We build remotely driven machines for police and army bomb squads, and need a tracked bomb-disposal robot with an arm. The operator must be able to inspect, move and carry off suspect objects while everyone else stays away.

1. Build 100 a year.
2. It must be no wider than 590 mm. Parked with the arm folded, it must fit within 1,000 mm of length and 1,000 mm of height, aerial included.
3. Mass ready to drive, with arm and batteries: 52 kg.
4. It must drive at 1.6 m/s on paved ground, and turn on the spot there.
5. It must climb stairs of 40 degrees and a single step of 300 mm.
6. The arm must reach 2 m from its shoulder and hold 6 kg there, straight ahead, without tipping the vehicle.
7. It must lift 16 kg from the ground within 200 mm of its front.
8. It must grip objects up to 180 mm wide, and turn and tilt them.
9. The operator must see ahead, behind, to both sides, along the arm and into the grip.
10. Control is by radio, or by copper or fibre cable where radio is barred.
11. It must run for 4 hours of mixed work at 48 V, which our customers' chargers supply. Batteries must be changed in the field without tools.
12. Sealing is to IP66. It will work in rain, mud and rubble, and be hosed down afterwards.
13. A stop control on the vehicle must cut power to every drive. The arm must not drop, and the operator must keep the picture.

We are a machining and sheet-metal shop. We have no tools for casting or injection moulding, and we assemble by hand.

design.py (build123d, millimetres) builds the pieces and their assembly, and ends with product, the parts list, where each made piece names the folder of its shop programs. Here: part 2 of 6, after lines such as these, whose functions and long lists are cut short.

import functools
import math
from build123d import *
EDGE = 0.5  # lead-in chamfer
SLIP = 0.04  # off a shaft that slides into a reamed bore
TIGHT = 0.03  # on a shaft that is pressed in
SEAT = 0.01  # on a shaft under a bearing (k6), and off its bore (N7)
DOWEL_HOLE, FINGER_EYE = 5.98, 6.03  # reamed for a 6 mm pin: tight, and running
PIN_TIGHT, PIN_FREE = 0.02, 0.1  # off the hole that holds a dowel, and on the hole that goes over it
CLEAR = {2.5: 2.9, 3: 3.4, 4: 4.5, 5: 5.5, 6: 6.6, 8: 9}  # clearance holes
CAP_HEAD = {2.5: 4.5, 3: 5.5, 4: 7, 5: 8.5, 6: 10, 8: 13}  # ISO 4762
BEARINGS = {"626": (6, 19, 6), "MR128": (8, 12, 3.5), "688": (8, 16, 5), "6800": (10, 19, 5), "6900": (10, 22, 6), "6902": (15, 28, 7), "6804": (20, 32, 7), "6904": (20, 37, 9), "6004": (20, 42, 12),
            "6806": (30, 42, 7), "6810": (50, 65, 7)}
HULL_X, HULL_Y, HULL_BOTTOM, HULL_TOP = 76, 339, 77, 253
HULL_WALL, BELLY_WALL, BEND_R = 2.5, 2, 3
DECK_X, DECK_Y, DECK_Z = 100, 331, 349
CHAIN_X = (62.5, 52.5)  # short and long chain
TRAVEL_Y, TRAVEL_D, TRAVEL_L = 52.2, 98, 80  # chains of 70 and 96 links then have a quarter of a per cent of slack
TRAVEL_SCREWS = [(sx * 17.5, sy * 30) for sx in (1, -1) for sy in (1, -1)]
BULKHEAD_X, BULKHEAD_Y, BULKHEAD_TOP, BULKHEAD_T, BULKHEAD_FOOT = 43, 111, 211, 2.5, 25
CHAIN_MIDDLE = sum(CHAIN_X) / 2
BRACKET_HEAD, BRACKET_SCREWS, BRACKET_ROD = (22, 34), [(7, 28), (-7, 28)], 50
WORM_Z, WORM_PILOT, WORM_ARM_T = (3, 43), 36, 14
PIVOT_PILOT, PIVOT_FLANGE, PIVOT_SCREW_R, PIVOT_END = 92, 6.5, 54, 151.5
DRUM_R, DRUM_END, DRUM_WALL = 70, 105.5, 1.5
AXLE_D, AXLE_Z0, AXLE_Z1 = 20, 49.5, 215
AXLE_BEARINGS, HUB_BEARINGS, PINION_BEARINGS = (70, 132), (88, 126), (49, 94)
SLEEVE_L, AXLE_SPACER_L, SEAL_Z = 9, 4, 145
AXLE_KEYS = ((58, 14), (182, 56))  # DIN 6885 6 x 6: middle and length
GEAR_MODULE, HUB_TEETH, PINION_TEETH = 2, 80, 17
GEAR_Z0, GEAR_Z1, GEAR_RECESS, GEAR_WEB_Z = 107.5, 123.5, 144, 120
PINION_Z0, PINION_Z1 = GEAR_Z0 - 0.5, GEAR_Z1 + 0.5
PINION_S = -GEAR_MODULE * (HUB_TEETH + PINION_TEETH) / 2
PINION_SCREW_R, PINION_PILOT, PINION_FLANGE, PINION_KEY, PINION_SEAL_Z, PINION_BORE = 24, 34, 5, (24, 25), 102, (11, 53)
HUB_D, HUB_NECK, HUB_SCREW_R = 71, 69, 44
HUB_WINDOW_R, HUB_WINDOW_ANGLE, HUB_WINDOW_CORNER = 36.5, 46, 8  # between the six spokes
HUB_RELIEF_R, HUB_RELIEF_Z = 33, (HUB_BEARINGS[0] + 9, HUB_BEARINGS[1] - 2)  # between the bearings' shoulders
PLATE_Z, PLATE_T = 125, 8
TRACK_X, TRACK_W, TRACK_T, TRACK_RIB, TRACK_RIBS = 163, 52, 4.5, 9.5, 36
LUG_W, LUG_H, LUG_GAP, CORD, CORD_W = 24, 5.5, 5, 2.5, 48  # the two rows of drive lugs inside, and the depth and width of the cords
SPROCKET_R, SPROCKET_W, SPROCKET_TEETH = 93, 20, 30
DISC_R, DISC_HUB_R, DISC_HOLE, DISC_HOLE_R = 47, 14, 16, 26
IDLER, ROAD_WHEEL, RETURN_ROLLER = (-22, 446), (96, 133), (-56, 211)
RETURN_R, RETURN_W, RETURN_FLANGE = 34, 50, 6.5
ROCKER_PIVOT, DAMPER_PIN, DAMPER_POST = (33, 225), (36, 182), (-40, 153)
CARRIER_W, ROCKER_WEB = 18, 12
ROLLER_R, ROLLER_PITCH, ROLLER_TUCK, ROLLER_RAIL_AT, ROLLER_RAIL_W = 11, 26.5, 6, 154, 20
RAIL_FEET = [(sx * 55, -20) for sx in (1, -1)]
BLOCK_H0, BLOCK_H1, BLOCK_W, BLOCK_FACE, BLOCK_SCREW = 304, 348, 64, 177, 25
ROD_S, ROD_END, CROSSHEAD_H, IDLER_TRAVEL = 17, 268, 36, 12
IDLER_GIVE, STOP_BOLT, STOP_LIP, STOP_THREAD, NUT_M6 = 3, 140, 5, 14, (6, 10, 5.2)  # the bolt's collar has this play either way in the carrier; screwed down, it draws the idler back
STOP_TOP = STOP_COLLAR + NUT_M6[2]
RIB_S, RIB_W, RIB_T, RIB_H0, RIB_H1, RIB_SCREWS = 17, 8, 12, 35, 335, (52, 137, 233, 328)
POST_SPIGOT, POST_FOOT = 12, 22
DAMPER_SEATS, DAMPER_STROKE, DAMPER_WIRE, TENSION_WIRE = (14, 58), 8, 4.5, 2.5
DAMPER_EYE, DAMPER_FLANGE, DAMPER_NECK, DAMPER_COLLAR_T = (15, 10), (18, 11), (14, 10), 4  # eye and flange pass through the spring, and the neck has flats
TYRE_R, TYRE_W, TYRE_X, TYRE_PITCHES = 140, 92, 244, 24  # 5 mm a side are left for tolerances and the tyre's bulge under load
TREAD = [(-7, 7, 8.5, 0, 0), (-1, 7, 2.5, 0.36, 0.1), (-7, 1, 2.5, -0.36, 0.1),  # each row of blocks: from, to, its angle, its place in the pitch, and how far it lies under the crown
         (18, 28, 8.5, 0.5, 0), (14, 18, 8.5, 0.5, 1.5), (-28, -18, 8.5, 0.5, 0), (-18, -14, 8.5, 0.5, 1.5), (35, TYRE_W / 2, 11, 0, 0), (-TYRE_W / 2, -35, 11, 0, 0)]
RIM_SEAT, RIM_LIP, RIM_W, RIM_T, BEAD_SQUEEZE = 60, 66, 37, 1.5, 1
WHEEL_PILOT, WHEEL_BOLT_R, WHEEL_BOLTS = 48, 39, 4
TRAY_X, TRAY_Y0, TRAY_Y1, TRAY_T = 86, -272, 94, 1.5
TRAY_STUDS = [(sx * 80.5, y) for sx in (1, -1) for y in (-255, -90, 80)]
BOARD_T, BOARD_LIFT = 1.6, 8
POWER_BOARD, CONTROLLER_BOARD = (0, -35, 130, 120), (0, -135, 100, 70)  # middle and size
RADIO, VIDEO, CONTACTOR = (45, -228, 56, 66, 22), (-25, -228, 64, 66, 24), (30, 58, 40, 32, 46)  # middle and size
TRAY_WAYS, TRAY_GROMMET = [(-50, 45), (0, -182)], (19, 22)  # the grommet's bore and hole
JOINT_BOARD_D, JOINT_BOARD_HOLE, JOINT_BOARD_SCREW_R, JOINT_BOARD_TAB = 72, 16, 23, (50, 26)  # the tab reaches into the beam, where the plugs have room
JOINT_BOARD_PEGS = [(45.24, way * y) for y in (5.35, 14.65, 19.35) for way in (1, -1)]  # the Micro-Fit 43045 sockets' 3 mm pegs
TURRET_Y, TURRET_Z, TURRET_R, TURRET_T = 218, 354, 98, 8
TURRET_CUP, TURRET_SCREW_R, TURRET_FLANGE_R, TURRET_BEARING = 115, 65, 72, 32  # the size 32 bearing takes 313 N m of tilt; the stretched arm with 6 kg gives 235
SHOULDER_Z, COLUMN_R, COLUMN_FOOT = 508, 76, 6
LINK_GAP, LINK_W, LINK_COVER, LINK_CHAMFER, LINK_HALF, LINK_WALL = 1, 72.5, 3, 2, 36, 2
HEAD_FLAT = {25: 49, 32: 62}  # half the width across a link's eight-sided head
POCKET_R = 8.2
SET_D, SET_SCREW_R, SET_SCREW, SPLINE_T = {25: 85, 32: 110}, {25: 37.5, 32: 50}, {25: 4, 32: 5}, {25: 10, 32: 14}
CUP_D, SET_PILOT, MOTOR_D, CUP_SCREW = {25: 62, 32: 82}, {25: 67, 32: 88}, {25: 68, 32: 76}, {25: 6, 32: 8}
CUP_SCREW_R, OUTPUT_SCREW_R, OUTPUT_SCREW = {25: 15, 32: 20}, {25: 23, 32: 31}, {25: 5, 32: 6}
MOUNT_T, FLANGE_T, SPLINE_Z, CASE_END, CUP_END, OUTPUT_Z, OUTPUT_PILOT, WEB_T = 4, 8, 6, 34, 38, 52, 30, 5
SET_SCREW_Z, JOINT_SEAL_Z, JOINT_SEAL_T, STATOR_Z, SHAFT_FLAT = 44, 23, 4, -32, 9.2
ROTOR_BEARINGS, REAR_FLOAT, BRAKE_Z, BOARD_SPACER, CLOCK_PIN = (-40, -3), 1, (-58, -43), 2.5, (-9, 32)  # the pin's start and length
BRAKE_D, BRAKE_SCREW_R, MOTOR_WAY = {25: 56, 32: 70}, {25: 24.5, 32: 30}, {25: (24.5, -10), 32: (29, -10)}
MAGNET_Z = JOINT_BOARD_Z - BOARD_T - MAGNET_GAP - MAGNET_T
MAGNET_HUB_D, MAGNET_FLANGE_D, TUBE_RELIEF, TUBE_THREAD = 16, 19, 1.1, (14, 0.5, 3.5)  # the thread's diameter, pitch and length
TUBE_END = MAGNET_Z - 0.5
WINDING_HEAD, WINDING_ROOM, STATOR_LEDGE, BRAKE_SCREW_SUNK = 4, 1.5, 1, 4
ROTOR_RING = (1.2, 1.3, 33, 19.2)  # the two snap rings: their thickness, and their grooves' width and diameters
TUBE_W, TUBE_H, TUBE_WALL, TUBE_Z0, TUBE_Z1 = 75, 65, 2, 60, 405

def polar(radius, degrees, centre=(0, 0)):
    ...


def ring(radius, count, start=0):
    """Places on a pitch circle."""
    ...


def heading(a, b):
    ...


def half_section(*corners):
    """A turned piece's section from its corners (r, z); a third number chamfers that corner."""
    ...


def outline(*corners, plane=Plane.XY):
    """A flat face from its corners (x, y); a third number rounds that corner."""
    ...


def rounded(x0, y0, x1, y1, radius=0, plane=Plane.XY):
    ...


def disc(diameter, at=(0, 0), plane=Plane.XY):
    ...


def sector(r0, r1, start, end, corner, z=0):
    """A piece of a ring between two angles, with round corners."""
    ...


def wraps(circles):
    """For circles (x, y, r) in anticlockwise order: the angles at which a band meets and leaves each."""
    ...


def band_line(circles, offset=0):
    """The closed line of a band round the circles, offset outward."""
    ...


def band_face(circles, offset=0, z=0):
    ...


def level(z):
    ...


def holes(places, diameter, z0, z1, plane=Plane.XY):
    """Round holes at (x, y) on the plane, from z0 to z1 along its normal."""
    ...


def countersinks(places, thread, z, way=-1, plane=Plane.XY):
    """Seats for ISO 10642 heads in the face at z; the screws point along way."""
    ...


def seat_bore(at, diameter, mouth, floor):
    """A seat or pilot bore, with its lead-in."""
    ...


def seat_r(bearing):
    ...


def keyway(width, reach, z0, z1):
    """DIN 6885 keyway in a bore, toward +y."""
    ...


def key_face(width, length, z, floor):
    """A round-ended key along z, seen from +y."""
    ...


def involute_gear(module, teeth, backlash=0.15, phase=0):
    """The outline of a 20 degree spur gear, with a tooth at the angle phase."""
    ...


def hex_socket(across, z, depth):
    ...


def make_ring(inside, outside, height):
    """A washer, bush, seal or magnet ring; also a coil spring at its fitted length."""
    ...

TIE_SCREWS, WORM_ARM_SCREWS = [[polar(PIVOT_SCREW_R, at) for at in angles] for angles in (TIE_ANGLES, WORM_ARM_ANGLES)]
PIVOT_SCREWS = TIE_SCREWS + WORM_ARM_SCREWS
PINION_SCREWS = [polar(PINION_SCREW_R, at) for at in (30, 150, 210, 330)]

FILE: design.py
def make_chain_idler_bracket():
    """About its idler's axis; z = 0 lies between the two chains, so that it serves the other one turned round."""
    (low, high), half, seat = BRACKET_HEAD, CHAIN_MIDDLE - BULKHEAD_X - BULKHEAD_T, CHAIN_X[0] - CHAIN_MIDDLE - BEARINGS["626"][2] / 2
    with BuildPart() as part:
        extrude(rounded(-half, low, half, high, 2), half, both=True)
        extrude(outline((-6, -6, 5), (6, -6, 5), (half, low + 2), (-half, low + 2), plane=level(-7)), 6.5)
        extrude(disc(9, plane=level(-0.5)), seat + 0.5)
        holes([(0, 0)], 6, -7, seat)
        holes(BRACKET_SCREWS, 5, -half, half)
        holes([(0, 0)], 5, -high, -low - 1.5, Plane.XZ)
    return part.part


def make_travel_motor():
    z0, z1, r = BULKHEAD_X - TRAVEL_L, BULKHEAD_X, TRAVEL_D / 2
    with BuildPart() as part:
        revolve(half_section((0, z0), (36, z0, 2), (36, z0 + 20), (r, z0 + 20, 2), (r, z1, 1), (20, z1), (20, z1 + 2, EDGE), (9.1, z1 + 2), (9.1, z1 - 20), (0, z1 - 20)), Axis.Z)
        holes(TRAVEL_SCREWS, 4, z1 - 10, z1)
    return part.part


def make_travel_shaft():
    with BuildPart() as part:
        revolve(half_section((0, BULKHEAD_X - 19.8), (9, BULKHEAD_X - 19.8), (9, 48), (7 - SLIP / 2, 48), (7 - SLIP / 2, 64.5, EDGE), (0, 64.5)), Axis.Z)
        extrude(key_face(4.96, 14, 56, 4), 5)
        holes([(0, 0)], 5, 52, 64.5)
    return part.part


def make_worm_gearmotor():
    """A hollow-shaft worm box with its planetary stage and motor standing on it, and under it the encoder that is geared to its output, behind the clutch."""
    z0, z1 = WORM_Z
    upward = Plane((0, 0, (z0 + z1) / 2), x_dir=(1, 0, 0), z_dir=(0, 1, 0))
    with BuildPart() as part:
        extrude(rounded(-32, -32, 32, 32, 6, level(z0)), z1 - z0)
        extrude(disc(36, (0, 0), upward.offset(32)), 30)
        extrude(disc(40, (0, 0), upward.offset(62)), 46)
        extrude(disc(24, (0, 0), upward.offset(-48)), 16)
        holes([(0, 0)], 20.2, z0, z1)
        seat_bore((0, 0), WORM_PILOT, z1, z1 - 2.5)
        holes(PINION_SCREWS, 5, z1 - 13, z1)
    return part.part


def make_worm_output():
    z0, z1 = WORM_Z[0], WORM_Z[1] - 2.5
    with BuildPart() as part:
        revolve(half_section((6, z0), (10, z0), (10, z1), (6, z1, EDGE)), Axis.Z)
        keyway(4, 7.8, z0, z1)
    return part.part


def make_worm_spacer():
    """The one carrier of pinion and pivot: it centres the worm box on the pinion's housing, and its arm is the nut of two pivot screws,
    so that the teeth's moment closes through it and not through the hull side. It stands between the two runs of the chain; x is s."""
    face, wall, lobes, middle = WORM_Z[1], HULL_X - HULL_WALL, [(*at, 4.5) for at in PINION_SCREWS], (0, 0, PINION_PILOT / 2 + 2)
    screws, arm = [(s - PINION_S, h) for s, h in WORM_ARM_SCREWS], wall - WORM_ARM_T
    with BuildPart() as part:
        extrude(band_face([lobes[3], (*screws[1], 5.5), (*screws[0], 5.5), lobes[0]], z=arm), WORM_ARM_T, dir=(0, 0, 1))
        holes([(-PINION_S, 0)], PIVOT_PILOT + 1, arm, wall)
        holes([(39, 0)], 15, arm, wall)
        extrude(band_face([lobes[0], middle, *lobes[1:3], middle, lobes[3]], z=face), wall - face, dir=(0, 0, 1))
        extrude(disc(WORM_PILOT - SLIP, plane=level(face)), -2)
        holes([(PINION_SCREW_R, 0), (-PINION_SCREW_R, 0)], 11, face, wall)
        holes([(0, 0)], 31, face - 2, wall)
        seat_bore((0, 0), PINION_PILOT, wall, PINION_BEARINGS[0] - 0.5)
        holes(PINION_SCREWS, CLEAR[5], face, wall)
        holes(screws, 5, arm, wall)
    return part.part


# ======================================================================== Pivots

HUB_SCREWS = ring(HUB_SCREW_R, 6, 30)


def make_pivot_housing():
    """x is s. A kerb's 1600 N on the tyre gives 4.3 kN on the 6004 outside and 2.7 kN on the 6904 inside, which bear 5.0 and 3.7 at rest."""
    (inner, outer), hub = AXLE_BEARINGS, HUB_BEARINGS
    x, pilot, seat, groove, rim = HULL_X, PIVOT_PILOT / 2 - 0.05, 25 + SEAT / 2, hub[1] + 7, HULL_X + PIVOT_FLANGE
    with BuildPart() as part:
        revolve(half_section(
            (43, x - 3), (pilot, x - 3, EDGE), (pilot, x + DRUM_WALL), (PIVOT_SCREW_R + 5.5, x + DRUM_WALL), (PIVOT_SCREW_R + 5.5, rim, EDGE), (PIVOT_SCREW_R - 5, rim),
            (27.3, hub[0] - 1), (27.3, hub[0]), (seat, hub[0]), (seat, hub[0] + 8), (21, hub[0] + 8), (21, hub[1] - 1), (seat, hub[1] - 1),
            (seat, groove), (24.3, groove), (24.3, groove + 1.6), (seat, groove + 1.6), (seat, PIVOT_END, EDGE),
            (seat_r("6004"), PIVOT_END, EDGE), (seat_r("6004"), outer), (18.5, outer), (17.3, outer - 5), (17.3, inner + 9), (seat_r("6904"), inner + 9), (seat_r("6904"), inner, EDGE),
            (21.5, inner), (21.5, x + 2.5), (43, x + 2.5)), Axis.Z)
        holes(PIVOT_SCREWS, CLEAR[5], x, rim)
        holes([polar(PIVOT_SCREW_R + 20, at) for at in (-123, -60, 0, 60, 123)], 50, x, rim)
    return part.part


def make_pivot_drum():
    """A guard round the pivot, held under the housing's flange."""
    x, bore, inside = HULL_X, PIVOT_PILOT / 2 + 0.1, DRUM_R - DRUM_WALL
    with BuildPart() as part:
        revolve(half_section((bore, x), (DRUM_R, x, 8), (DRUM_R, DRUM_END, EDGE), (inside, DRUM_END), (inside, x + DRUM_WALL, 7), (bore, x + DRUM_WALL)), Axis.Z)
        holes(PIVOT_SCREWS, CLEAR[5], x, x + DRUM_WALL)
    return part.part


def make_axle():
    (inner, outer), r, slip = AXLE_BEARINGS, (AXLE_D + SEAT) / 2, (AXLE_D - SLIP) / 2
    with BuildPart() as part:
        revolve(half_section((0, AXLE_Z0), (slip, AXLE_Z0, EDGE), (slip, inner), (r, inner), (r, inner + 9), (12, inner + 9), (12, inner + 12), (10, inner + 12), (10, outer - 3), (12.5, outer - 3), (12.5, outer), (r, outer), (r, outer + 12),
                             (slip, outer + 12), (slip, AXLE_Z1, EDGE), (0, AXLE_Z1)), Axis.Z)
        holes([(0, 0)], 8, AXLE_Z0, AXLE_Z0 + 18)
        holes([(0, 0)], 8, AXLE_Z1 - 18, AXLE_Z1)
        for z, length in AXLE_KEYS:
            extrude(key_face(6, length, z, 6.5), 6, mode=Mode.SUBTRACT)
    return part.part


def make_sleeve(length=SLEEVE_L):
    with BuildPart() as part:
        revolve(half_section((10, 0, 0.3), (12.5, 0, EDGE), (12.5, length, EDGE), (10, length, 0.3)), Axis.Z)
    return part.part


def make_axle_spacer():
    """Like the sleeve, but inside the hull, where no seal runs."""
    return make_sleeve(AXLE_SPACER_L)


def make_flipper_hub():
    """The toothed rim stands on six spokes, each with one of the plate's screws at its foot."""
    (z0, z1), r, bore, half = HUB_BEARINGS, HUB_D / 2 - 0.05, seat_r("6810"), HUB_WINDOW_ANGLE / 2
    with BuildPart() as part:
        extrude(Pos(0, 0, GEAR_Z0) * involute_gear(GEAR_MODULE, HUB_TEETH), GEAR_Z1 - GEAR_Z0, dir=(0, 0, 1))
        holes([(0, 0)], GEAR_RECESS, GEAR_Z0, GEAR_WEB_Z)
        holes([(0, 0)], 100, GEAR_Z0, GEAR_Z1)
        revolve(half_section((bore, z0, EDGE), (HUB_NECK / 2, z0, EDGE), (HUB_NECK / 2, PLATE_Z - 8), (51, PLATE_Z - 8), (51, PLATE_Z), (r, PLATE_Z), (r, z1 + 7, EDGE),
                             (bore, z1 + 7, EDGE), (bore, z1), (31.5, z1), (31.5, z0 + 7), (bore, z0 + 7)), Axis.Z)
        holes(HUB_SCREWS, 5, PLATE_Z - 8, PLATE_Z)
        holes([(0, 0)], 2 * HUB_RELIEF_R, *HUB_RELIEF_Z)
        extrude([sector(HUB_WINDOW_R, GEAR_RECESS / 2, at - half, at + half, HUB_WINDOW_CORNER, PLATE_Z - 8) for at in range(0, 360, 60)], 8, dir=(0, 0, 1), mode=Mode.SUBTRACT)
    return part.part


def make_pinion():
    (z0, z1), slip, seat = PINION_BEARINGS, 6 - SLIP / 2, 7.5 + SEAT / 2
    with BuildPart() as part:
        revolve(half_section((0, 8), (slip, 8, EDGE), (slip, z0 - 4), (seat, z0 - 4, EDGE), (seat, z0 - 1.35), (6, z0 - 1.35), (6, z0), (seat, z0), (seat, z1 + 7),
                             (9.4, z1 + 7), (9.4, z1 + 7.5), (10, z1 + 7.5, EDGE), (10, PINION_Z0), (0, PINION_Z0)), Axis.Z)
        extrude(Pos(0, 0, PINION_Z0) * involute_gear(GEAR_MODULE, PINION_TEETH, phase=180), PINION_Z1 - PINION_Z0, dir=(0, 0, 1))
        holes([(0, 0)], *PINION_BORE, PINION_Z1)
        extrude(key_face(4, PINION_KEY[1], PINION_KEY[0], 3.5), 4, mode=Mode.SUBTRACT)
    return part.part


def make_pinion_housing():
    (z0, z1), bore, pilot, flange = PINION_BEARINGS, seat_r("6902"), (PINION_PILOT - SLIP) / 2, PINION_SCREW_R + 4.5
    with BuildPart() as part:
        revolve(half_section((bore, z0, EDGE), (pilot, z0, EDGE), (pilot, HULL_X), (flange, HULL_X), (flange, HULL_X + PINION_FLANGE, 0.2), (16.5, HULL_X + PINION_FLANGE), (16.5, PINION_SEAL_Z + 4, EDGE),
                             (bore, PINION_SEAL_Z + 4, EDGE), (bore, z1), (13, z1), (13, z0 + 7), (bore, z0 + 7)), Axis.Z)
        holes(PINION_SCREWS, CLEAR[5], HULL_X, HULL_X + PINION_FLANGE)
    return part.part


# ======================================================================== Flippers

TRACK_WHEELS = [(0, 0, SPROCKET_R), (*ROAD_WHEEL, DISC_R), (*IDLER, DISC_R), (*RETURN_ROLLER, RETURN_R)]
RUN = heading(ROAD_WHEEL, IDLER)  # the run that bears on the ground
ROLLER_RAIL = polar(DISC_R - ROLLER_R, RUN - 90, polar(ROLLER_RAIL_AT, RUN, ROAD_WHEEL))
ROLLERS = [((k - 3.5) * ROLLER_PITCH, -ROLLER_TUCK * (k in (0, 7))) for k in range(8)]
FOOT_PLACES = [polar(n, RUN - 90, polar(t, RUN, ROLLER_RAIL)) for t, n in RAIL_FEET]
BLOCK_SCREWS = [(IDLER[0] + way * BLOCK_SCREW, (BLOCK_H0 + BLOCK_H1) / 2) for way in (1, -1)]
PLATE_SCREWS, POSTS = [*FOOT_PLACES, *BLOCK_SCREWS, RETURN_ROLLER], [ROCKER_PIVOT, DAMPER_POST]
PLATE_FACE = PLATE_Z + PLATE_T
DAMPER_L = math.dist(DAMPER_POST, DAMPER_PIN)
PLATE_WINDOWS = [  # a truss, whose two main bars run from the hub to the damper's post and under the rib
    [(-16, 52), (11, 52), (11, 203), (-29, 150)], [(-41, 166), (11, 218), (11, 235), (-46, 232), (-46, 202), (-68, 198), (-67, 164)], [(-30, 46), (-52, 20), (-77, 25), (-65, 142), (-46, 141)],
    [(24, 49), (54, 12), (88, 18), (86, 128), (93, 184), (81, 220), (42, 213), (24, 190)], [(23, 243), (67, 242), (35, 322), (23, 322)], [(-38, 311), (-6, 311), (-6, 341), (-38, 341)]]
PLATE_GUARD, PLATE_GUARD_R = (4, 1), (55, 84)  # middle and radii of the three windows under the hub


def make_flipper_plate():
    with BuildPart() as part:
        extrude(outline((96, -88, 88), (92, 128, 40), (101, 186, 30), (42, BLOCK_H1, 8), (IDLER[0] - BLOCK_W / 2 - 2, BLOCK_H1, 8), (IDLER[0] - BLOCK_W / 2 - 2, BLOCK_H0, 8),
                        (10, BLOCK_H0, 10), (10, 244, 10), (-74, 238, 14), (-72, 130, 60), (-96, -88, 88), plane=level(-PLATE_T / 2)), PLATE_T)
        extrude([outline(*[(*corner, 5) for corner in window]) for window in PLATE_WINDOWS], PLATE_T, both=True, mode=Mode.SUBTRACT)
        extrude([Pos(*PLATE_GUARD) * sector(*PLATE_GUARD_R, start, start + 61, 5) for start in (171, 237, 303)], PLATE_T, both=True, mode=Mode.SUBTRACT)
        holes([(0, 0)], HUB_D + 0.2, -PLATE_T, PLATE_T)
        holes(HUB_SCREWS, CLEAR[5], -PLATE_T, PLATE_T)
        holes(PLATE_SCREWS, CLEAR[6], -PLATE_T, PLATE_T)
        holes(POSTS, POST_SPIGOT, -PLATE_T, PLATE_T)
        holes([(RIB_S, h) for h in RIB_SCREWS], 4, -PLATE_T, PLATE_T)
    return part.part


def make_flipper_rib():
    """Bonded and screwed on edge to the plate, against the pull of the track beside it; z is the height above the axle."""
    with BuildPart() as part:
        extrude(rounded(-RIB_W / 2, -RIB_T / 2, RIB_W / 2, RIB_T / 2, plane=level(RIB_H0)), RIB_H1 - RIB_H0)
        holes([(0, h) for h in RIB_SCREWS], CLEAR[4], -RIB_T, RIB_T, Plane.XZ)
    return part.part


def track_stations(count):
    """Even places along the track's cords, the first under the sprocket: x along the track, y outward."""
    cord, (meets, _) = band_line(TRACK_WHEELS, CORD), wraps(TRACK_WHEELS)[0]
    first = math.radians((270 - meets) % 360) * (SPROCKET_R + CORD) / cord.length
    spots = [(first + k / count) % 1 for k in range(count)]
    return [Plane(cord @ s, x_dir=-(cord % s), z_dir=(0, 0, 1)) for s in spots]


@functools.cache
def make_track_cord():
    """The aramid cords, wound side by side and rubberised into one endless band."""
    with BuildPart() as part:
        extrude(Face(band_line(TRACK_WHEELS, CORD + 0.5), [band_line(TRACK_WHEELS, CORD - 0.5)]), CORD_W / 2, both=True)
    return part.part


@functools.cache
def lug_stations():
    """Half a pitch of the sprocket apart: they go to the two rows in turn."""
    pitch = 2 * math.pi * (SPROCKET_R + CORD) / SPROCKET_TEETH
    return track_stations(2 * round(band_line(TRACK_WHEELS, CORD).length / pitch))


def lug_faces(way, z):
    """The outlines of the row of lugs on that side of the middle."""
    lug = ((-4.8, -CORD + 1), (4.8, -CORD + 1), (2.2, -CORD - LUG_H), (-2.2, -CORD - LUG_H))
    return [outline(*lug, plane=at.offset(z)) for at in lug_stations()[way < 0::2]]


@functools.cache
def make_track():
    """The sprocket's fin runs between its two rows of lugs. They are staggered, so that each lug is open to both edges and the mould draws off sideways.
    The ribs of the mould that carry the cords leave a groove beside every third lug."""
    stations, skin = lug_stations(), TRACK_T - CORD
    rib = ((-9, skin - 1.5), (9, skin - 1.5), (4.5, skin + 2.5, 10), (3.5, skin + TRACK_RIB), (-3.5, skin + TRACK_RIB), (-4.5, skin + 2.5, 10))
    with BuildPart() as part:
        extrude(Face(band_line(TRACK_WHEELS, TRACK_T), [band_line(TRACK_WHEELS)]), TRACK_W / 2, both=True)
        extrude([outline(*rib, plane=at) for at in track_stations(TRACK_RIBS)], TRACK_W / 2, both=True)
        for row, way in enumerate((1, -1)):
            extrude(lug_faces(way, way * LUG_GAP / 2), (LUG_W - LUG_GAP) / 2, dir=(0, 0, way))
            grooves = [face for at in stations[3 * row::6] for face in (rounded(-0.8, -CORD - 1, 0.8, 0, plane=at) & band_face(TRACK_WHEELS, CORD - 0.5)).faces()]
            extrude(grooves, TRACK_W / 2, dir=(0, 0, -way), mode=Mode.SUBTRACT)
        extrude(Face(band_line(TRACK_WHEELS, CORD + 0.5), [band_line(TRACK_WHEELS, CORD - 0.5)]), CORD_W / 2, both=True, mode=Mode.SUBTRACT)
    return part.part


def make_track_sprocket():
    """Its web runs on between its two staggered rows of teeth as a fin, which keeps the track from walking off; z = 0 is the middle of the track."""
    side, web, floor = SPROCKET_W / 2, 1.5, SPROCKET_R - LUG_H - 1
    gap = ((-7.2, SPROCKET_R + 2), (-3.2, floor, 3.2), (3.2, floor, 3.2), (7.2, SPROCKET_R + 2))
    half = [(10, side, EDGE), (16, side), (16, web), (floor - 1.5, web), (floor - 1.5, side), (SPROCKET_R, side)]
    with BuildPart() as part:
        revolve(half_section(*half, *[(r, -z, *cut) for r, z, *cut in half[::-1]]), Axis.Z)
        extrude([Rot(0, 0, 360 * (k + shift) / SPROCKET_TEETH) * outline(*gap, plane=level(z)) for k in range(SPROCKET_TEETH) for z, shift in ((web, 0), (-side, 0.5))], side - web, mode=Mode.SUBTRACT)
        holes(ring(56, 6), 49, -side, side)
        holes(ring(73.5, 6, 30), 18, -side, side)
        keyway(6, 12.8, -side, side)
    return part.part


def make_wheel_disc():
    """One side of an idler or road wheel; z = 0 is the middle of the track."""
    hub, inside, face = CARRIER_W / 2, LUG_W / 2 + 1, TRACK_W / 2 - 1
    with BuildPart() as part:
        revolve(half_section((5, hub), (6.8, hub), (6.8, hub + 1), (9, hub + 1), (9, face - 3.5), (DISC_R - 2, face - 3.5), (DISC_R - 2, inside), (DISC_R, inside, EDGE), (DISC_R, face, 1),
                             (DISC_R - 7, face), (DISC_R - 7, face - 2), (DISC_HUB_R, face - 2), (DISC_HUB_R, face), (5, face)), Axis.Z)
        holes(ring(DISC_HOLE_R, 5, 43), DISC_HOLE, inside, face)
    return part.part


def make_wheel_axle():
    end, seat, slip, r = TRACK_W / 2 - 1.3, CARRIER_W / 2, 5 - SLIP / 2, 5 + SEAT / 2
    with BuildPart() as part:
        revolve(half_section((0, -end), (slip, -end, EDGE), (slip, -seat), (r, -seat), (r, 6 - seat), (6.5, 6 - seat), (6.5, seat - 6), (r, seat - 6), (r, seat), (slip, seat), (slip, end, EDGE), (0, end)), Axis.Z)
        holes([(0, 0)], 6, end - 16, end)
        holes([(0, 0)], 6, -end, 16 - end)
    return part.part


@functools.cache
def make_flange_screw():
    with BuildPart() as part:
        revolve(half_section((0, -12), (3, -12, 0.6), (3, 0), (6.3, 0), (6.3, EDGE), (7.5, EDGE), (7.5, 1.5), (5.5, 3), (3, 3.8), (0, 3.8)), Axis.Z)
        hex_socket(4, 3.8, 2.5)
    return part.part


def wheel_seat(at):
    """Two 6900 seats, back to back through a carrier."""
    half = CARRIER_W / 2
    holes([at], 19, -half, half)
    seat_bore(at, 22 - SEAT, half, half - 6)
    seat_bore(at, 22 - SEAT, -half, 6 - half)


def make_idler_carrier():
    wide, low = ROD_S + 9, -CROSSHEAD_H
    with BuildPart() as part:
        extrude(outline((-wide, low, 3), (wide, low, 3), (wide, low + 17, 3), (15, low + 21, 6), (15, 15, 15), (-15, 15, 15), (-15, low + 21, 6), (-wide, low + 17, 3)), CARRIER_W / 2, both=True)
        wheel_seat((0, 0))
        holes([(ROD_S, 0), (-ROD_S, 0)], 8, -low, -low - 30, Plane.XZ)
        extrude(rounded(-CLEAR[6] / 2, low, CLEAR[6] / 2, low + STOP_LIP), CARRIER_W / 2, both=True, mode=Mode.SUBTRACT)  # a T-slot for the stop bolt's collar
        extrude(rounded(-7.6, low + STOP_LIP, 7.6, STOP_TOP - IDLER[1] + IDLER_GIVE, 2.6), CARRIER_W / 2, both=True, mode=Mode.SUBTRACT)
    return part.part


def make_tension_rod():
    """z is the height above the axle."""
    top, stop, slide = IDLER[1] - CROSSHEAD_H, BLOCK_H1 + IDLER_TRAVEL, 4 - SLIP
    with BuildPart() as part:
        revolve(half_section((0, ROD_END), (slide, ROD_END, EDGE), (slide, ROD_END + 3), (3, ROD_END + 3), (3, ROD_END + 3.8), (slide, ROD_END + 3.8), (slide, stop), (5.25, stop), (5.25, top),
                             (4 + TIGHT / 2, top), (4 + TIGHT / 2, top + 14, EDGE), (0, top + 14)), Axis.Z)
    return part.part


def make_tension_spring():
    return make_ring(16 - 2 * TENSION_WIRE, 16, IDLER[1] - CROSSHEAD_H - BLOCK_H1)


def make_guide_block():
    half, back, feet = BLOCK_W / 2, TRACK_X - 7, [(s - IDLER[0], h) for s, h in BLOCK_SCREWS]
    with BuildPart() as part:
        extrude(rounded(-half, BLOCK_H0, half, BLOCK_H1, 1, level(back)), BLOCK_FACE - back)
        extrude([rounded(s - 6.5, h - 10, s + 6.5, h + 10, 6.5, level(PLATE_FACE)) for s, h in feet], back - PLATE_FACE)
        extrude(rounded(-10.5, BLOCK_H0 + STOP_THREAD, 10.5, BLOCK_H1 - 2.5, 5.2, level(back)), BLOCK_FACE - 2 - back, mode=Mode.SUBTRACT)
        holes([(0, TRACK_X)], 6, -BLOCK_H0, -BLOCK_H0 - STOP_THREAD, Plane.XZ)
        holes([(0, TRACK_X)], CLEAR[6], 3 - BLOCK_H1, -BLOCK_H1, Plane.XZ)
        holes([(ROD_S, TRACK_X), (-ROD_S, TRACK_X)], 8, -BLOCK_H0, -BLOCK_H1, Plane.XZ)
        holes([(way * (half - 5.8), BLOCK_FACE - 5.8) for way in (1, -1)], 9, -BLOCK_H0, -BLOCK_H1, Plane.XZ)
        holes([(way * (ROD_S - 1), BLOCK_FACE - 5) for way in (1, -1)], 7, -BLOCK_H0, 3 - BLOCK_H1, Plane.XZ)
        holes(feet, 6, PLATE_FACE, PLATE_FACE + 15)
    return part.part

def make_roller_rail():
    z0, (end, tuck), last = TRACK_X - ROLLER_RAIL_W / 2, ROLLERS[-1], ROLLERS[-2][0]
    (foot, back), crown = RAIL_FEET[0], ROLLER_R - LUG_H - 1
    half = [(last + 4, crown, 20), (end + 7, tuck + crown - 1, 5), (end + 7, tuck - 7, 5), (foot + 7, -8, 6), (foot + 7, back - 7, 7), (foot - 7, back - 7, 7), (foot - 7, -7, 6)]
    with BuildPart() as part:
        extrude(outline(*half, *[(-t, n, r) for t, n, r in half[::-1]], plane=level(z0)), ROLLER_RAIL_W)
        extrude(rounded(-foot - 14, back - 8, foot + 14, -10.5, plane=level(TRACK_X)), ROLLER_RAIL_W / 2, mode=Mode.SUBTRACT)
        extrude([disc(13.6, at, level(PLATE_FACE)) for at in RAIL_FEET], z0 - PLATE_FACE)
        holes(ROLLERS, 6, z0, z0 + ROLLER_RAIL_W)
        holes([(k * ROLLER_PITCH, -2.5 if abs(k) == 3 else -0.8) for k in (-3, -1, 0, 1, 3)], 7.5, z0, z0 + ROLLER_RAIL_W)
        holes(RAIL_FEET, 6, PLATE_FACE, PLATE_FACE + 15)
    return part.part


def make_stud_roller():
    """A sealed 608 bearing on an M6 stud."""
    with BuildPart() as part:
        revolve(half_section((0, -9), (3, -9, 0.6), (3, 0), (5, 0), (5, 9), (ROLLER_R, 9, EDGE), (ROLLER_R, 16, EDGE), (8.5, 16), (8.5, 15.3), (5.5, 15.3), (5.5, 16.5, EDGE), (0, 16.5)), Axis.Z)
        hex_socket(4, 16.5, 3)
    return part.part


def make_rocker():
    half, bosses = CARRIER_W / 2, [(*ROCKER_PIVOT, 10), (*DAMPER_PIN, 8), (*ROAD_WHEEL, 15)]
    with BuildPart() as part:
        extrude(band_face(bosses), ROCKER_WEB / 2, both=True)
        extrude(band_face([(45, 205, 8), (53, 177, 8), (75, 156, 11)]), half, both=True, mode=Mode.SUBTRACT)
        extrude([disc(2 * r, (s, h)) for s, h, r in bosses], half, both=True)
        seat_bore(ROCKER_PIVOT, 12 - TIGHT, half, -half)
        holes([DAMPER_PIN], DOWEL_HOLE, -half, half)
        wheel_seat(ROAD_WHEEL)
    return part.part


def make_pivot_post():
    """Its spigot takes the damper's thrust in the plate, and its wide foot the moment."""
    spigot, shoulder, end, journal = (POST_SPIGOT - SLIP) / 2, TRACK_X - CARRIER_W / 2 - 0.2, TRACK_X + CARRIER_W / 2 + 0.2, 5 - SLIP / 2
    with BuildPart() as part:
        revolve(half_section((0, PLATE_Z + 2), (spigot, PLATE_Z + 2, EDGE), (spigot, PLATE_FACE), (POST_FOOT / 2, PLATE_FACE), (POST_FOOT / 2, PLATE_FACE + 2.5), (7.5, PLATE_FACE + 7),
                             (7.5, shoulder - 1, EDGE), (6.3, shoulder - 1), (6.3, shoulder), (journal, shoulder), (journal, end, EDGE), (0, end)), Axis.Z)
        holes([(0, 0)], 8, PLATE_Z + 2, PLATE_Z + 20)
        holes([(0, 0)], 6, end - 15, end)
    return part.part


def make_post_screw():
    with BuildPart() as part:
        revolve(half_section((0, -16), (4, -16, 0.8), (4, 0), (8.9, 0), (8.9, 1.4), (7, 1.4), (5.7, 3), (3.2, 4.4), (0, 4.4)), Axis.Z)
        hex_socket(5, 4.4, 2.6)
    return part.part


def make_roller_post():
    shoulder, end, journal = TRACK_X - RETURN_W / 2 + 1, TRACK_X + RETURN_W / 2 - 0.8, 5 + SEAT / 2
    with BuildPart() as part:
        revolve(half_section((0, PLATE_FACE), (8, PLATE_FACE, EDGE), (8, shoulder - 1, EDGE), (6.3, shoulder - 1), (6.3, shoulder), (journal, shoulder), (journal, end, EDGE), (0, end)), Axis.Z)
        holes([(0, 0)], 6, PLATE_FACE, PLATE_FACE + 15)
        holes([(0, 0)], 6, end - 15, end)
    return part.part


def make_return_roller():
    face, inside = RETURN_W / 2, RETURN_W / 2 - RETURN_FLANGE
    half = [(8, face - 6), (9.46, face - 6), (9.46, face - 1, EDGE), (RETURN_R - 6, face - 1), (RETURN_R - 6, face), (RETURN_R, face, 1), (RETURN_R, inside), (13, inside)]
    with BuildPart() as part:
        revolve(half_section(*half, *[(r, -z, *cut) for r, z, *cut in half[::-1]]), Axis.Z)
    return part.part


def make_damper_spring():
    return make_ring(28 - 2 * DAMPER_WIRE, 28, DAMPER_SEATS[1] - DAMPER_SEATS[0])


def make_damper_body():
    """Along z from its eye, whose axis is y. The spring goes on over the eye, and the slotted collar then into the neck."""
    (eye, wide), (flange, ledge), gland, neck_end = DAMPER_EYE, DAMPER_FLANGE, DAMPER_SEATS[1] - 3 - DAMPER_STROKE, DAMPER_SEATS[0] + 1.5
    long, flat = DAMPER_NECK[0] / 2, DAMPER_NECK[1] / 2
    with BuildPart() as part:
        extrude(disc(eye, plane=Plane.XZ), wide / 2, both=True)
        revolve(half_section((0, 5.5), (4.5, 5.5), (4.5, ledge - 2), (flange / 2, ledge - 2, EDGE), (flange / 2, ledge), (flat, ledge), (flat, neck_end), (9, neck_end, EDGE),
                             (9, gland, 1), (3.05, gland), (3.05, 18), (0, 18)), Axis.Z)
        extrude(rounded(-long, -flat, long, flat, flat, level(ledge)), neck_end - ledge)
        holes([(0, 0)], 10, -wide, wide, Plane.XZ)
    return part.part


def make_damper_collar():
    """The spring's seat; the spring holds its recess over the damper's flange, so that it can't slide out."""
    (flange, ledge), top, (long, slot) = DAMPER_FLANGE, DAMPER_SEATS[0], (size / 2 + 0.1 for size in DAMPER_NECK)
    with BuildPart() as part:
        revolve(half_section((flange / 2 + 0.1, top - DAMPER_COLLAR_T), (14, top - DAMPER_COLLAR_T), (14, top), (slot, top), (slot, ledge), (flange / 2 + 0.1, ledge)), Axis.Z)
        extrude(rounded(-long, -slot, 20, slot, slot, level(top)), -DAMPER_COLLAR_T, mode=Mode.SUBTRACT)
    return part.part


def make_damper_rod():
    seat, gap = DAMPER_SEATS[1], CARRIER_W / 2 + 0.2
    with BuildPart() as part:
        revolve(half_section((0, 28), (3, 28), (3, seat - 3), (9, seat - 3), (9, seat), (14, seat), (14, seat + 3, 1), (0, seat + 3)), Axis.Z)
        extrude(outline((-6, seat + 3), (6, seat + 3), (6, DAMPER_L + 6, 6), (-6, DAMPER_L + 6, 6), plane=Plane.XZ), gap + 3, both=True)
        extrude(rounded(-6, seat + 7, 6, DAMPER_L + 6, plane=Plane.XZ), gap, both=True, mode=Mode.SUBTRACT)
        holes([(0, DAMPER_L)], 6.06, -CARRIER_W, CARRIER_W, Plane.XZ)
    return part.part


# ======================================================================== Wheels

def make_wheel_hub():
    z0, flange = TRACK_X + SPROCKET_W / 2, TYRE_X - RIM_T
    with BuildPart() as part:
        revolve(half_section((10, z0, EDGE), (16, z0, EDGE), (16, flange - 7), (46, flange - 7, EDGE), (46, flange), (WHEEL_PILOT / 2 - 0.05, flange), (WHEEL_PILOT / 2 - 0.05, TYRE_X + 12, 1),
                             (21.5, TYRE_X + 12, EDGE), (21.5, flange - 2), (13.5, flange - 2), (13.5, AXLE_Z1 + 0.5), (10, AXLE_Z1 + 0.5)), Axis.Z)
        holes(ring(WHEEL_BOLT_R, WHEEL_BOLTS, 45), 6, flange - 7, flange)
        holes(ring(61, WHEEL_BOLTS), 70, flange - 7, flange)
        keyway(6, 12.8, z0, AXLE_Z1 + 0.5)
    return part.part


def make_rim_half():
    well, step = RIM_SEAT - 6, 14
    with BuildPart() as part:
        revolve(half_section((WHEEL_PILOT / 2, 0, 0.3), (well, 0, 1), (well, step - RIM_T), (RIM_SEAT, step - RIM_T, 1), (RIM_SEAT, RIM_W), (RIM_LIP, RIM_W, EDGE), (RIM_LIP, RIM_W + RIM_T, 1),
                             (RIM_SEAT - RIM_T, RIM_W + RIM_T, 1), (RIM_SEAT - RIM_T, step), (well - RIM_T, step, 1), (well - RIM_T, RIM_T), (WHEEL_PILOT / 2, RIM_T)), Axis.Z)
        holes(ring(WHEEL_BOLT_R, WHEEL_BOLTS, 45), CLEAR[6], 0, RIM_T)
    return part.part


def make_tyre():
    """Its beads are bonded to both seats, as a tyre without air needs, and the wheel bolts clamp them between the rim's flanges."""
    side, step, bead, wide = TYRE_W / 2, 360 / TYRE_PITCHES, 0.98 * RIM_SEAT, RIM_W + BEAD_SQUEEZE
    crown = lambda z: TYRE_R - 6 * (z / side) ** 2
    with BuildPart() as part:
        with BuildSketch(Plane.XZ) as section:
            with BuildLine():
                Polyline((115, side), (87, side), (RIM_LIP + 1, wide), (bead, wide), (bead, -wide), (RIM_LIP + 1, -wide), (87, -side), (115, -side), (130, 9 - side))
                ThreePointArc((130, 9 - side), (TYRE_R - 5, 0), (130, side - 9))
                Line((130, side - 9), (115, side))
            make_face()
            fillet(section.vertices().filter_by_position(Axis.X, 86, 88), 25)
        revolve(axis=Axis.Z)
        blocks = []
        for z0, z1, angle, phase, low in TREAD:
            row = outline((110, z0), (crown(z0) - low, z0, 3 * (z0 == -side)), (crown((z0 + z1) / 2) - low, (z0 + z1) / 2), (crown(z1) - low, z1, 3 * (z1 == side)), (110, z1), plane=Plane.XZ)
            block = Solid.revolve(row, angle, Axis.Z)
            blocks += [Rot(0, 0, step * (k + phase) - angle / 2) * block for k in range(TYRE_PITCHES)]
        add(blocks)
    return part.part


# ======================================================================== Electronics

JOINT_BOARD_SCREWS = ring(JOINT_BOARD_SCREW_R, 3, 60)


def board_screws(board):
    x, y, w, l = board
    return [(x + sx * (w / 2 - 5), y + sy * (l / 2 - 5)) for sx in (1, -1) for sy in (1, -1)]


def module_screws(module, lug=4.5):
    x, y, _, l, _ = module
    return [(x, y + way * (l / 2 + lug)) for way in (1, -1)]


def make_tray():
    with BuildPart() as part:
        extrude(rounded(-TRAY_X, TRAY_Y0, TRAY_X, TRAY_Y1, 8), TRAY_T)
        holes(TRAY_STUDS, CLEAR[5], 0, TRAY_T)
        holes(board_screws(POWER_BOARD) + board_screws(CONTROLLER_BOARD), 4.2, 0, TRAY_T)
        holes([at for module in (RADIO, VIDEO, CONTACTOR) for at in module_screws(module)], 5.4, 0, TRAY_T)
        holes(TRAY_WAYS[:1], 44, 0, TRAY_T)
        holes(TRAY_WAYS[1:], TRAY_GROMMET[1], 0, TRAY_T)
        for way in (1, -1):
            extrude(rounded(way * 53, -180, way * (TRAY_X - 8), -100, 8), TRAY_T, mode=Mode.SUBTRACT)
            extrude(rounded(way * 67, -78, way * (TRAY_X - 8), 68, 5), TRAY_T, mode=Mode.SUBTRACT)
        extrude(rounded(-22, 24, 4, TRAY_Y1 - 8, 8), TRAY_T, mode=Mode.SUBTRACT)
        for x, y, w, l in (POWER_BOARD, CONTROLLER_BOARD):
            extrude(rounded(x - w / 2 + 12, y - l / 2 + 6, x + w / 2 - 12, y + l / 2 - 6, 8), TRAY_T, mode=Mode.SUBTRACT)
    return part.part


def make_board(board):
    _, _, w, l = board
    with BuildPart() as part:
        extrude(rounded(-w / 2, -l / 2, w / 2, l / 2), BOARD_T)
        holes(board_screws((0, 0, w, l)), 3.2, 0, BOARD_T)
    return part.part


def make_power_board():
    return make_board(POWER_BOARD)


def make_controller_board():
    return make_board(CONTROLLER_BOARD)


def make_joint_board():
    x, y = JOINT_BOARD_TAB
    with BuildPart() as part:
        extrude(band_face([(0, 0, JOINT_BOARD_D / 2), (x - 3, 3 - y, 3), (x - 3, y - 3, 3)]), BOARD_T)
        holes([(0, 0)], JOINT_BOARD_HOLE, 0, BOARD_T)
        holes(JOINT_BOARD_SCREWS, 2.7, 0, BOARD_T)
        holes(JOINT_BOARD_PEGS, 3, 0, BOARD_T)
    return part.part


def make_module(module, lug=4.5):
    """A bought unit in a case with two lugs."""
    _, _, w, l, h = module
    with BuildPart() as part:
        extrude(rounded(-w / 2, -l / 2, w / 2, l / 2, 3), h)
        extrude(rounded(-10, -l / 2 - lug - 4.5, 10, l / 2 + lug + 4.5, 3), 2)
        holes(module_screws((0, 0, w, l, h), lug), CLEAR[4], 0, 2)
    return part.part


# ======================================================================== Joint cartridges

def set_holes(size, z0, z1):
    holes(ring(SET_SCREW_R[size], 8, 22.5), CLEAR[SET_SCREW[size]], z0, z1)


def clock_hole(size, z0, z1, diameter=3 + PIN_FREE):
    """For the one dowel that clocks motor, link, bearing plate, circular spline and gear case."""
    holes([(SET_SCREW_R[size], 0)], diameter, z0, z1)


def make_motor_housing(size):
    """Goes in from the cover's side, and is the nut of the case screws. The stack stands on its ledge, and the rear winding head lies free in the trough inside it.
    Its bearing slides in an H7 seat against a disc spring; the front bearing locates the rotor."""
    r, bore, rear, flange = SET_D[size] / 2 - 0.5, MOTOR_D[size] / 2, ROTOR_BEARINGS[0], -MOUNT_T - FLANGE_T
    can, boss, seat, floor = bore + 1.4, BRAKE_SCREW_R[size] + 3.5, (BEARINGS["6804"][1] + 2 * SEAT) / 2, STATOR_Z - WINDING_HEAD - WINDING_ROOM
    with BuildPart() as part:
        revolve(half_section((13.5, BRAKE_Z[1]), (boss, BRAKE_Z[1], EDGE), (boss, floor - 2), (can, floor - 2, EDGE), (can, flange), (r, flange, EDGE), (r, -MOUNT_T),
                             (bore, -MOUNT_T, EDGE), (bore, STATOR_Z), (bore - STATOR_LEDGE, STATOR_Z), (bore - STATOR_LEDGE, floor), (seat + 3, floor), (seat + 3, rear + 7),
                             (seat, rear + 7, EDGE), (seat, rear - REAR_FLOAT), (13.5, rear - REAR_FLOAT)), Axis.Z)
        holes(ring(SET_SCREW_R[size], 8, 22.5), SET_SCREW[size], flange, -MOUNT_T)
        clock_hole(size, flange, -MOUNT_T)
        holes(ring(BRAKE_SCREW_R[size], 3), 3, BRAKE_Z[1], floor)
        holes([MOTOR_WAY[size]], 10, BRAKE_Z[1], floor)  # the motor's leads
    return part.part


def make_preload_spring():
    """At its free height."""
    with BuildPart() as part:
        revolve(half_section((13.6, 0), (15.6, REAR_FLOAT - 0.1), (15.6, REAR_FLOAT + 0.2), (13.6, 0.3)), Axis.Z)
    return part.part


def make_bearing_plate(size):
    """Its spigot centres both the link and the motor housing. Its bearing stands between a shoulder and a snap ring, and takes the wave generator's thrust either way."""
    r, spigot, pilot, z, seat = SET_D[size] / 2, MOTOR_D[size] / 2 - 0.03, SET_PILOT[size] / 2, ROTOR_BEARINGS[1], seat_r("6804")
    (_, wide, groove, _), back = ROTOR_RING, -MOUNT_T - 2
    with BuildPart() as part:
        revolve(half_section((seat, back, EDGE), (18.5, back), (18.5, 2), (spigot - 1.2, 2), (spigot - 1.2, back), (spigot, back, EDGE), (spigot, 0), (r, 0), (r, SPLINE_Z),
                             (pilot, SPLINE_Z), (pilot, SPLINE_Z - 1), (13.5, SPLINE_Z - 1), (13.5, z + 7), (seat, z + 7), (seat, z), (groove / 2, z), (groove / 2, z - wide), (seat, z - wide)), Axis.Z)
        set_holes(size, 0, SPLINE_Z)
        clock_hole(size, 0, SPLINE_Z, 3 - PIN_TIGHT)
    return part.part


def make_gear_case(size):
    r, bore, z0 = SET_D[size] / 2, SET_PILOT[size] / 2, SPLINE_Z + SPLINE_T[size]
    with BuildPart() as part:
        revolve(half_section((bore, z0, EDGE), (r, z0, 0.3), (r, CASE_END, 1), (bore, CASE_END, EDGE)), Axis.Z)
        set_holes(size, z0, CASE_END)
        clock_hole(size, z0, sum(CLOCK_PIN) + 2)
    return part.part


def make_rotor_shaft():
    """A flat at each end drives the brake's hub and the wave generator. A snap ring holds its shoulder against the front bearing."""
    (rear, front), r, slip, end, (_, wide, _, groove) = ROTOR_BEARINGS, 10 + SEAT / 2, 10 - SLIP / 2, BRAKE_Z[0] + 1, ROTOR_RING
    with BuildPart() as part:
        revolve(half_section((8, end, 0.3), (slip, end, EDGE), (slip, rear), (r, rear), (r, rear + 7), (11.96, rear + 7, 0.3), (11.96, front, 0.3), (r, front), (r, front + 7),
                             (groove / 2, front + 7), (groove / 2, front + 7 + wide), (slip, front + 7 + wide), (slip, 19, EDGE), (8, 19, 0.3)), Axis.Z)
        for z0, z1 in ((end, BRAKE_Z[1] - 1), (SPLINE_Z + 1, 19)):
            extrude(rounded(-6, SHAFT_FLAT, 6, 11, plane=level(z0)), z1 - z0, mode=Mode.SUBTRACT)
    return part.part


def flatted_bore(z0, z1):
    """The bore of a hub on the rotor shaft."""
    extrude((disc(20, plane=level(z0)) & rounded(-11, -11, 11, SHAFT_FLAT + SLIP, plane=level(z0))).faces(), z1 - z0, dir=(0, 0, 1), mode=Mode.SUBTRACT)


def make_cable_tube():
    with BuildPart() as part:
        revolve(half_section((6, TUBE_END), (7, TUBE_END), (7, OUTPUT_Z), (6, OUTPUT_Z)), Axis.Z)
    return part.part


def make_magnet_hub():
    """Carries the output's magnet ring, and screws onto the cable tube up to its lip: with it off, board, brake and flexspline come off too."""
    (d, _, long), end, seat = TUBE_THREAD, TUBE_END - 0.8, MAGNET_HUB_D / 2 - 0.03
    with BuildPart() as part:
        revolve(half_section((6, end, 0.3), (MAGNET_FLANGE_D / 2, end, 0.3), (MAGNET_FLANGE_D / 2, MAGNET_Z), (seat, MAGNET_Z), (seat, TUBE_END + long, 0.3), (d / 2, TUBE_END + long),
                             (d / 2, TUBE_END + TUBE_RELIEF), (d / 2 + 0.1, TUBE_END + TUBE_RELIEF), (d / 2 + 0.1, TUBE_END), (6, TUBE_END)), Axis.Z)
        extrude([rounded(way * 8.5, -6, way * 10, 6, plane=level(end)) for way in (1, -1)], MAGNET_Z - end, mode=Mode.SUBTRACT)
    return part.part


def make_stator(diameter, stack):
    """With a winding head at each end."""
    r, middle, half = diameter / 2 - 0.04, STATOR_Z + stack / 2, stack / 2
    end = [(r, half), (r - 2, half), (r - 2, half + WINDING_HEAD, 1.5), (0.6 * r + 1, half + WINDING_HEAD, 1.5), (0.6 * r + 1, half), (0.6 * r, half)]
    with BuildPart() as part:
        revolve(half_section(*[(x, middle + z, *cut) for x, z, *cut in end], *[(x, middle - z, *cut) for x, z, *cut in end[::-1]]), Axis.Z)
    return part.part


def make_rotor(diameter, stack):
    return make_ring(24, 0.6 * diameter - 1, stack)


def make_circular_spline(size):
    r, pilot, bore, z1 = SET_D[size] / 2 - 0.25, SET_PILOT[size] / 2 - 0.02, CUP_D[size] / 2 + 0.2, SPLINE_Z + SPLINE_T[size]
    with BuildPart() as part:
        revolve(half_section((bore, SPLINE_Z - 0.8), (pilot, SPLINE_Z - 0.8), (pilot, SPLINE_Z), (r, SPLINE_Z), (r, z1), (pilot, z1), (pilot, z1 + 2, EDGE), (bore, z1 + 2)), Axis.Z)
        set_holes(size, SPLINE_Z, z1)
        clock_hole(size, SPLINE_Z, z1)
    return part.part


def make_flexspline(size):
    r, boss = CUP_D[size] / 2, CUP_SCREW_R[size] + CAP_HEAD[CUP_SCREW[size]] / 2 + 0.5
    with BuildPart() as part:
        revolve(half_section((r - 0.8, SPLINE_Z), (r, SPLINE_Z), (r, CUP_END - EDGE), (boss, CUP_END - EDGE), (boss, CUP_END), (9, CUP_END), (9, CUP_END - 4), (boss, CUP_END - 4),
                             (boss, CUP_END - 1.3), (r - 0.8, CUP_END - 1.3)), Axis.Z)
        holes(ring(CUP_SCREW_R[size], 8), CLEAR[CUP_SCREW[size]], CUP_END - 4, CUP_END)
    return part.part


def make_wave_generator(size):
    r = CUP_D[size] / 2 - 0.9
    with BuildPart() as part:
        revolve(half_section((0, 7), (r, 7, EDGE), (r, 16, EDGE), (r - 7, 16), (r - 7, 12), (14, 12), (14, 19), (0, 19)), Axis.Z)
        flatted_bore(7, 19)
    return part.part


def make_output_outer_ring(size):
    r, pilot, race, cup = SET_D[size] / 2 - 0.25, SET_PILOT[size] / 2 - 0.02, OUTPUT_SCREW_R[size] + 6.1, CUP_D[size] / 2 + 0.7
    with BuildPart() as part:
        revolve(half_section((cup, CASE_END - 2), (pilot, CASE_END - 2, EDGE), (pilot, CASE_END), (r, CASE_END), (r, OUTPUT_Z - 1, EDGE), (race, OUTPUT_Z - 1), (race, CUP_END + EDGE), (cup, CUP_END + EDGE)), Axis.Z)
        set_holes(size, CASE_END, OUTPUT_Z)
        holes(ring(SET_SCREW_R[size], 8, 22.5), CAP_HEAD[SET_SCREW[size]] + 0.4, SET_SCREW_Z, OUTPUT_Z)
    return part.part


def make_output_inner_ring(size, gear):
    """Its spigot centres the flexspline of a set of the size gear."""
    race, pilot, spigot = OUTPUT_SCREW_R[size] + 6, OUTPUT_PILOT / 2 - 0.02, 9 - SEAT
    with BuildPart() as part:
        revolve(half_section((7.03, CUP_END - 3), (spigot, CUP_END - 3, EDGE), (spigot, CUP_END), (race, CUP_END), (race, OUTPUT_Z), (pilot, OUTPUT_Z), (pilot, OUTPUT_Z + 3, EDGE), (9, OUTPUT_Z + 3),
                             (9, OUTPUT_Z), (7.03, OUTPUT_Z)), Axis.Z)
        holes(ring(CUP_SCREW_R[gear], 8), CUP_SCREW[gear], CUP_END, CUP_END + 12)
        holes(ring(OUTPUT_SCREW_R[size], 8, 22.5), OUTPUT_SCREW[size], OUTPUT_Z - 12, OUTPUT_Z)
    return part.part


def make_brake(size):
    """The tapped holes in its back, meant for an encoder, carry the joint board."""
    (z0, z1), screws = BRAKE_Z, ring(BRAKE_SCREW_R[size], 3)
    with BuildPart() as part:
        revolve(half_section((13.2, z0), (BRAKE_D[size] / 2, z0, 0.3), (BRAKE_D[size] / 2, z1), (13.2, z1)), Axis.Z)
        holes(screws, CLEAR[3], z0, z1)
        holes(screws, 5.8, z0, z0 + BRAKE_SCREW_SUNK)
        holes(JOINT_BOARD_SCREWS, 2.5, z0, z0 + 5)
    return part.part


def make_brake_hub():
    z0, z1 = BRAKE_Z[0] + 1, BRAKE_Z[1] - 1
    with BuildPart() as part:
        extrude(disc(26, plane=level(z0)), z1 - z0)
        flatted_bore(z0, z1)
    return part.part


# ======================================================================== Turret, column and links

TURRET_SCREWS = ring(TURRET_SCREW_R, 8, 22.5)
COLUMN_BASE = TURRET_Z + TURRET_T - SHOULDER_Z
WEB_Z = OUTPUT_Z - LINK_GAP
TUBE_RISE = HEAD_FLAT[25] - TUBE_H / 2  # the forearm's middle line above the elbow
TUBE_MIDDLE = (LINK_W + LINK_COVER) / 2


def motor_seat(size, at, clock, z0=0, z1=MOUNT_T):
    """clock: the angle of the cartridge's dowel, and of its board's tab."""
    seat_bore(at, MOTOR_D[size], z0, z1)
    holes([(at[0] + x, at[1] + y) for x, y in ring(SET_SCREW_R[size], 8, 22.5)], CLEAR[SET_SCREW[size]], z0, z1)
    holes([polar(SET_SCREW_R[size], clock, at)], 3 + PIN_FREE, z0, z1)


def output_seat(size):
    seat_bore((0, 0), SET_D[size] + 8, 0, JOINT_SEAL_Z + JOINT_SEAL_T - LINK_GAP)
    holes([(0, 0)], SET_D[size] + 6, 0, WEB_Z)
    holes([(0, 0)], OUTPUT_PILOT, WEB_Z, WEB_Z + WEB_T)
    holes(ring(OUTPUT_SCREW_R[size], 8, 22.5), CLEAR[OUTPUT_SCREW[size]], WEB_Z, WEB_Z + WEB_T)


def pocket(shape, wall, pillars, z):
    """The room inside a shell, from z up: its outline less the wall and the pillars (x, y, r), with a cutter's corners."""
    middle = Face(shape.outer_wire().offset_2d(-wall - POCKET_R)).cut(*[disc(2 * (r + wall + POCKET_R), (x, y)) for x, y, r in pillars])
    room = Face(max(middle.faces(), key=lambda face: face.area).outer_wire().offset_2d(POCKET_R))
    return Pos(0, 0, z) * room


def make_turret_housing():
    """The turret's gear case; its ledge carries the turret bearing, so that the arm's tilt goes straight to the deck."""
    z0, r, pilot, top = TURRET_Z - OUTPUT_Z, TURRET_CUP / 2, SET_PILOT[TURRET_BEARING] / 2, TURRET_Z - 0.5
    ledge, bore, screw_r = z0 + CASE_END, SET_D[TURRET_BEARING] / 2, SET_SCREW_R[TURRET_BEARING]
    with BuildPart() as part:
        revolve(half_section((0, z0 - MOUNT_T), (pilot + 2, z0 - MOUNT_T, 2), (pilot + 2, ledge - 15), (screw_r + 4.5, ledge - 15, 1), (screw_r + 4.5, ledge - 4), (r, ledge - 4, 1), (r, DECK_Z),
                             (TURRET_FLANGE_R, DECK_Z), (TURRET_FLANGE_R, top, EDGE), (bore, top, EDGE), (bore, ledge), (pilot, ledge, EDGE), (pilot, z0), (0, z0)), Axis.Z)
        motor_seat(25, (0, 0), 90, z0, z0 - MOUNT_T)
        holes(ring(screw_r, 8, 22.5), 5, ledge - 12.5, ledge)
        holes(TURRET_SCREWS, CLEAR[5], DECK_Z, TURRET_Z)
        countersinks(TURRET_SCREWS, 5, top)
    return part.part
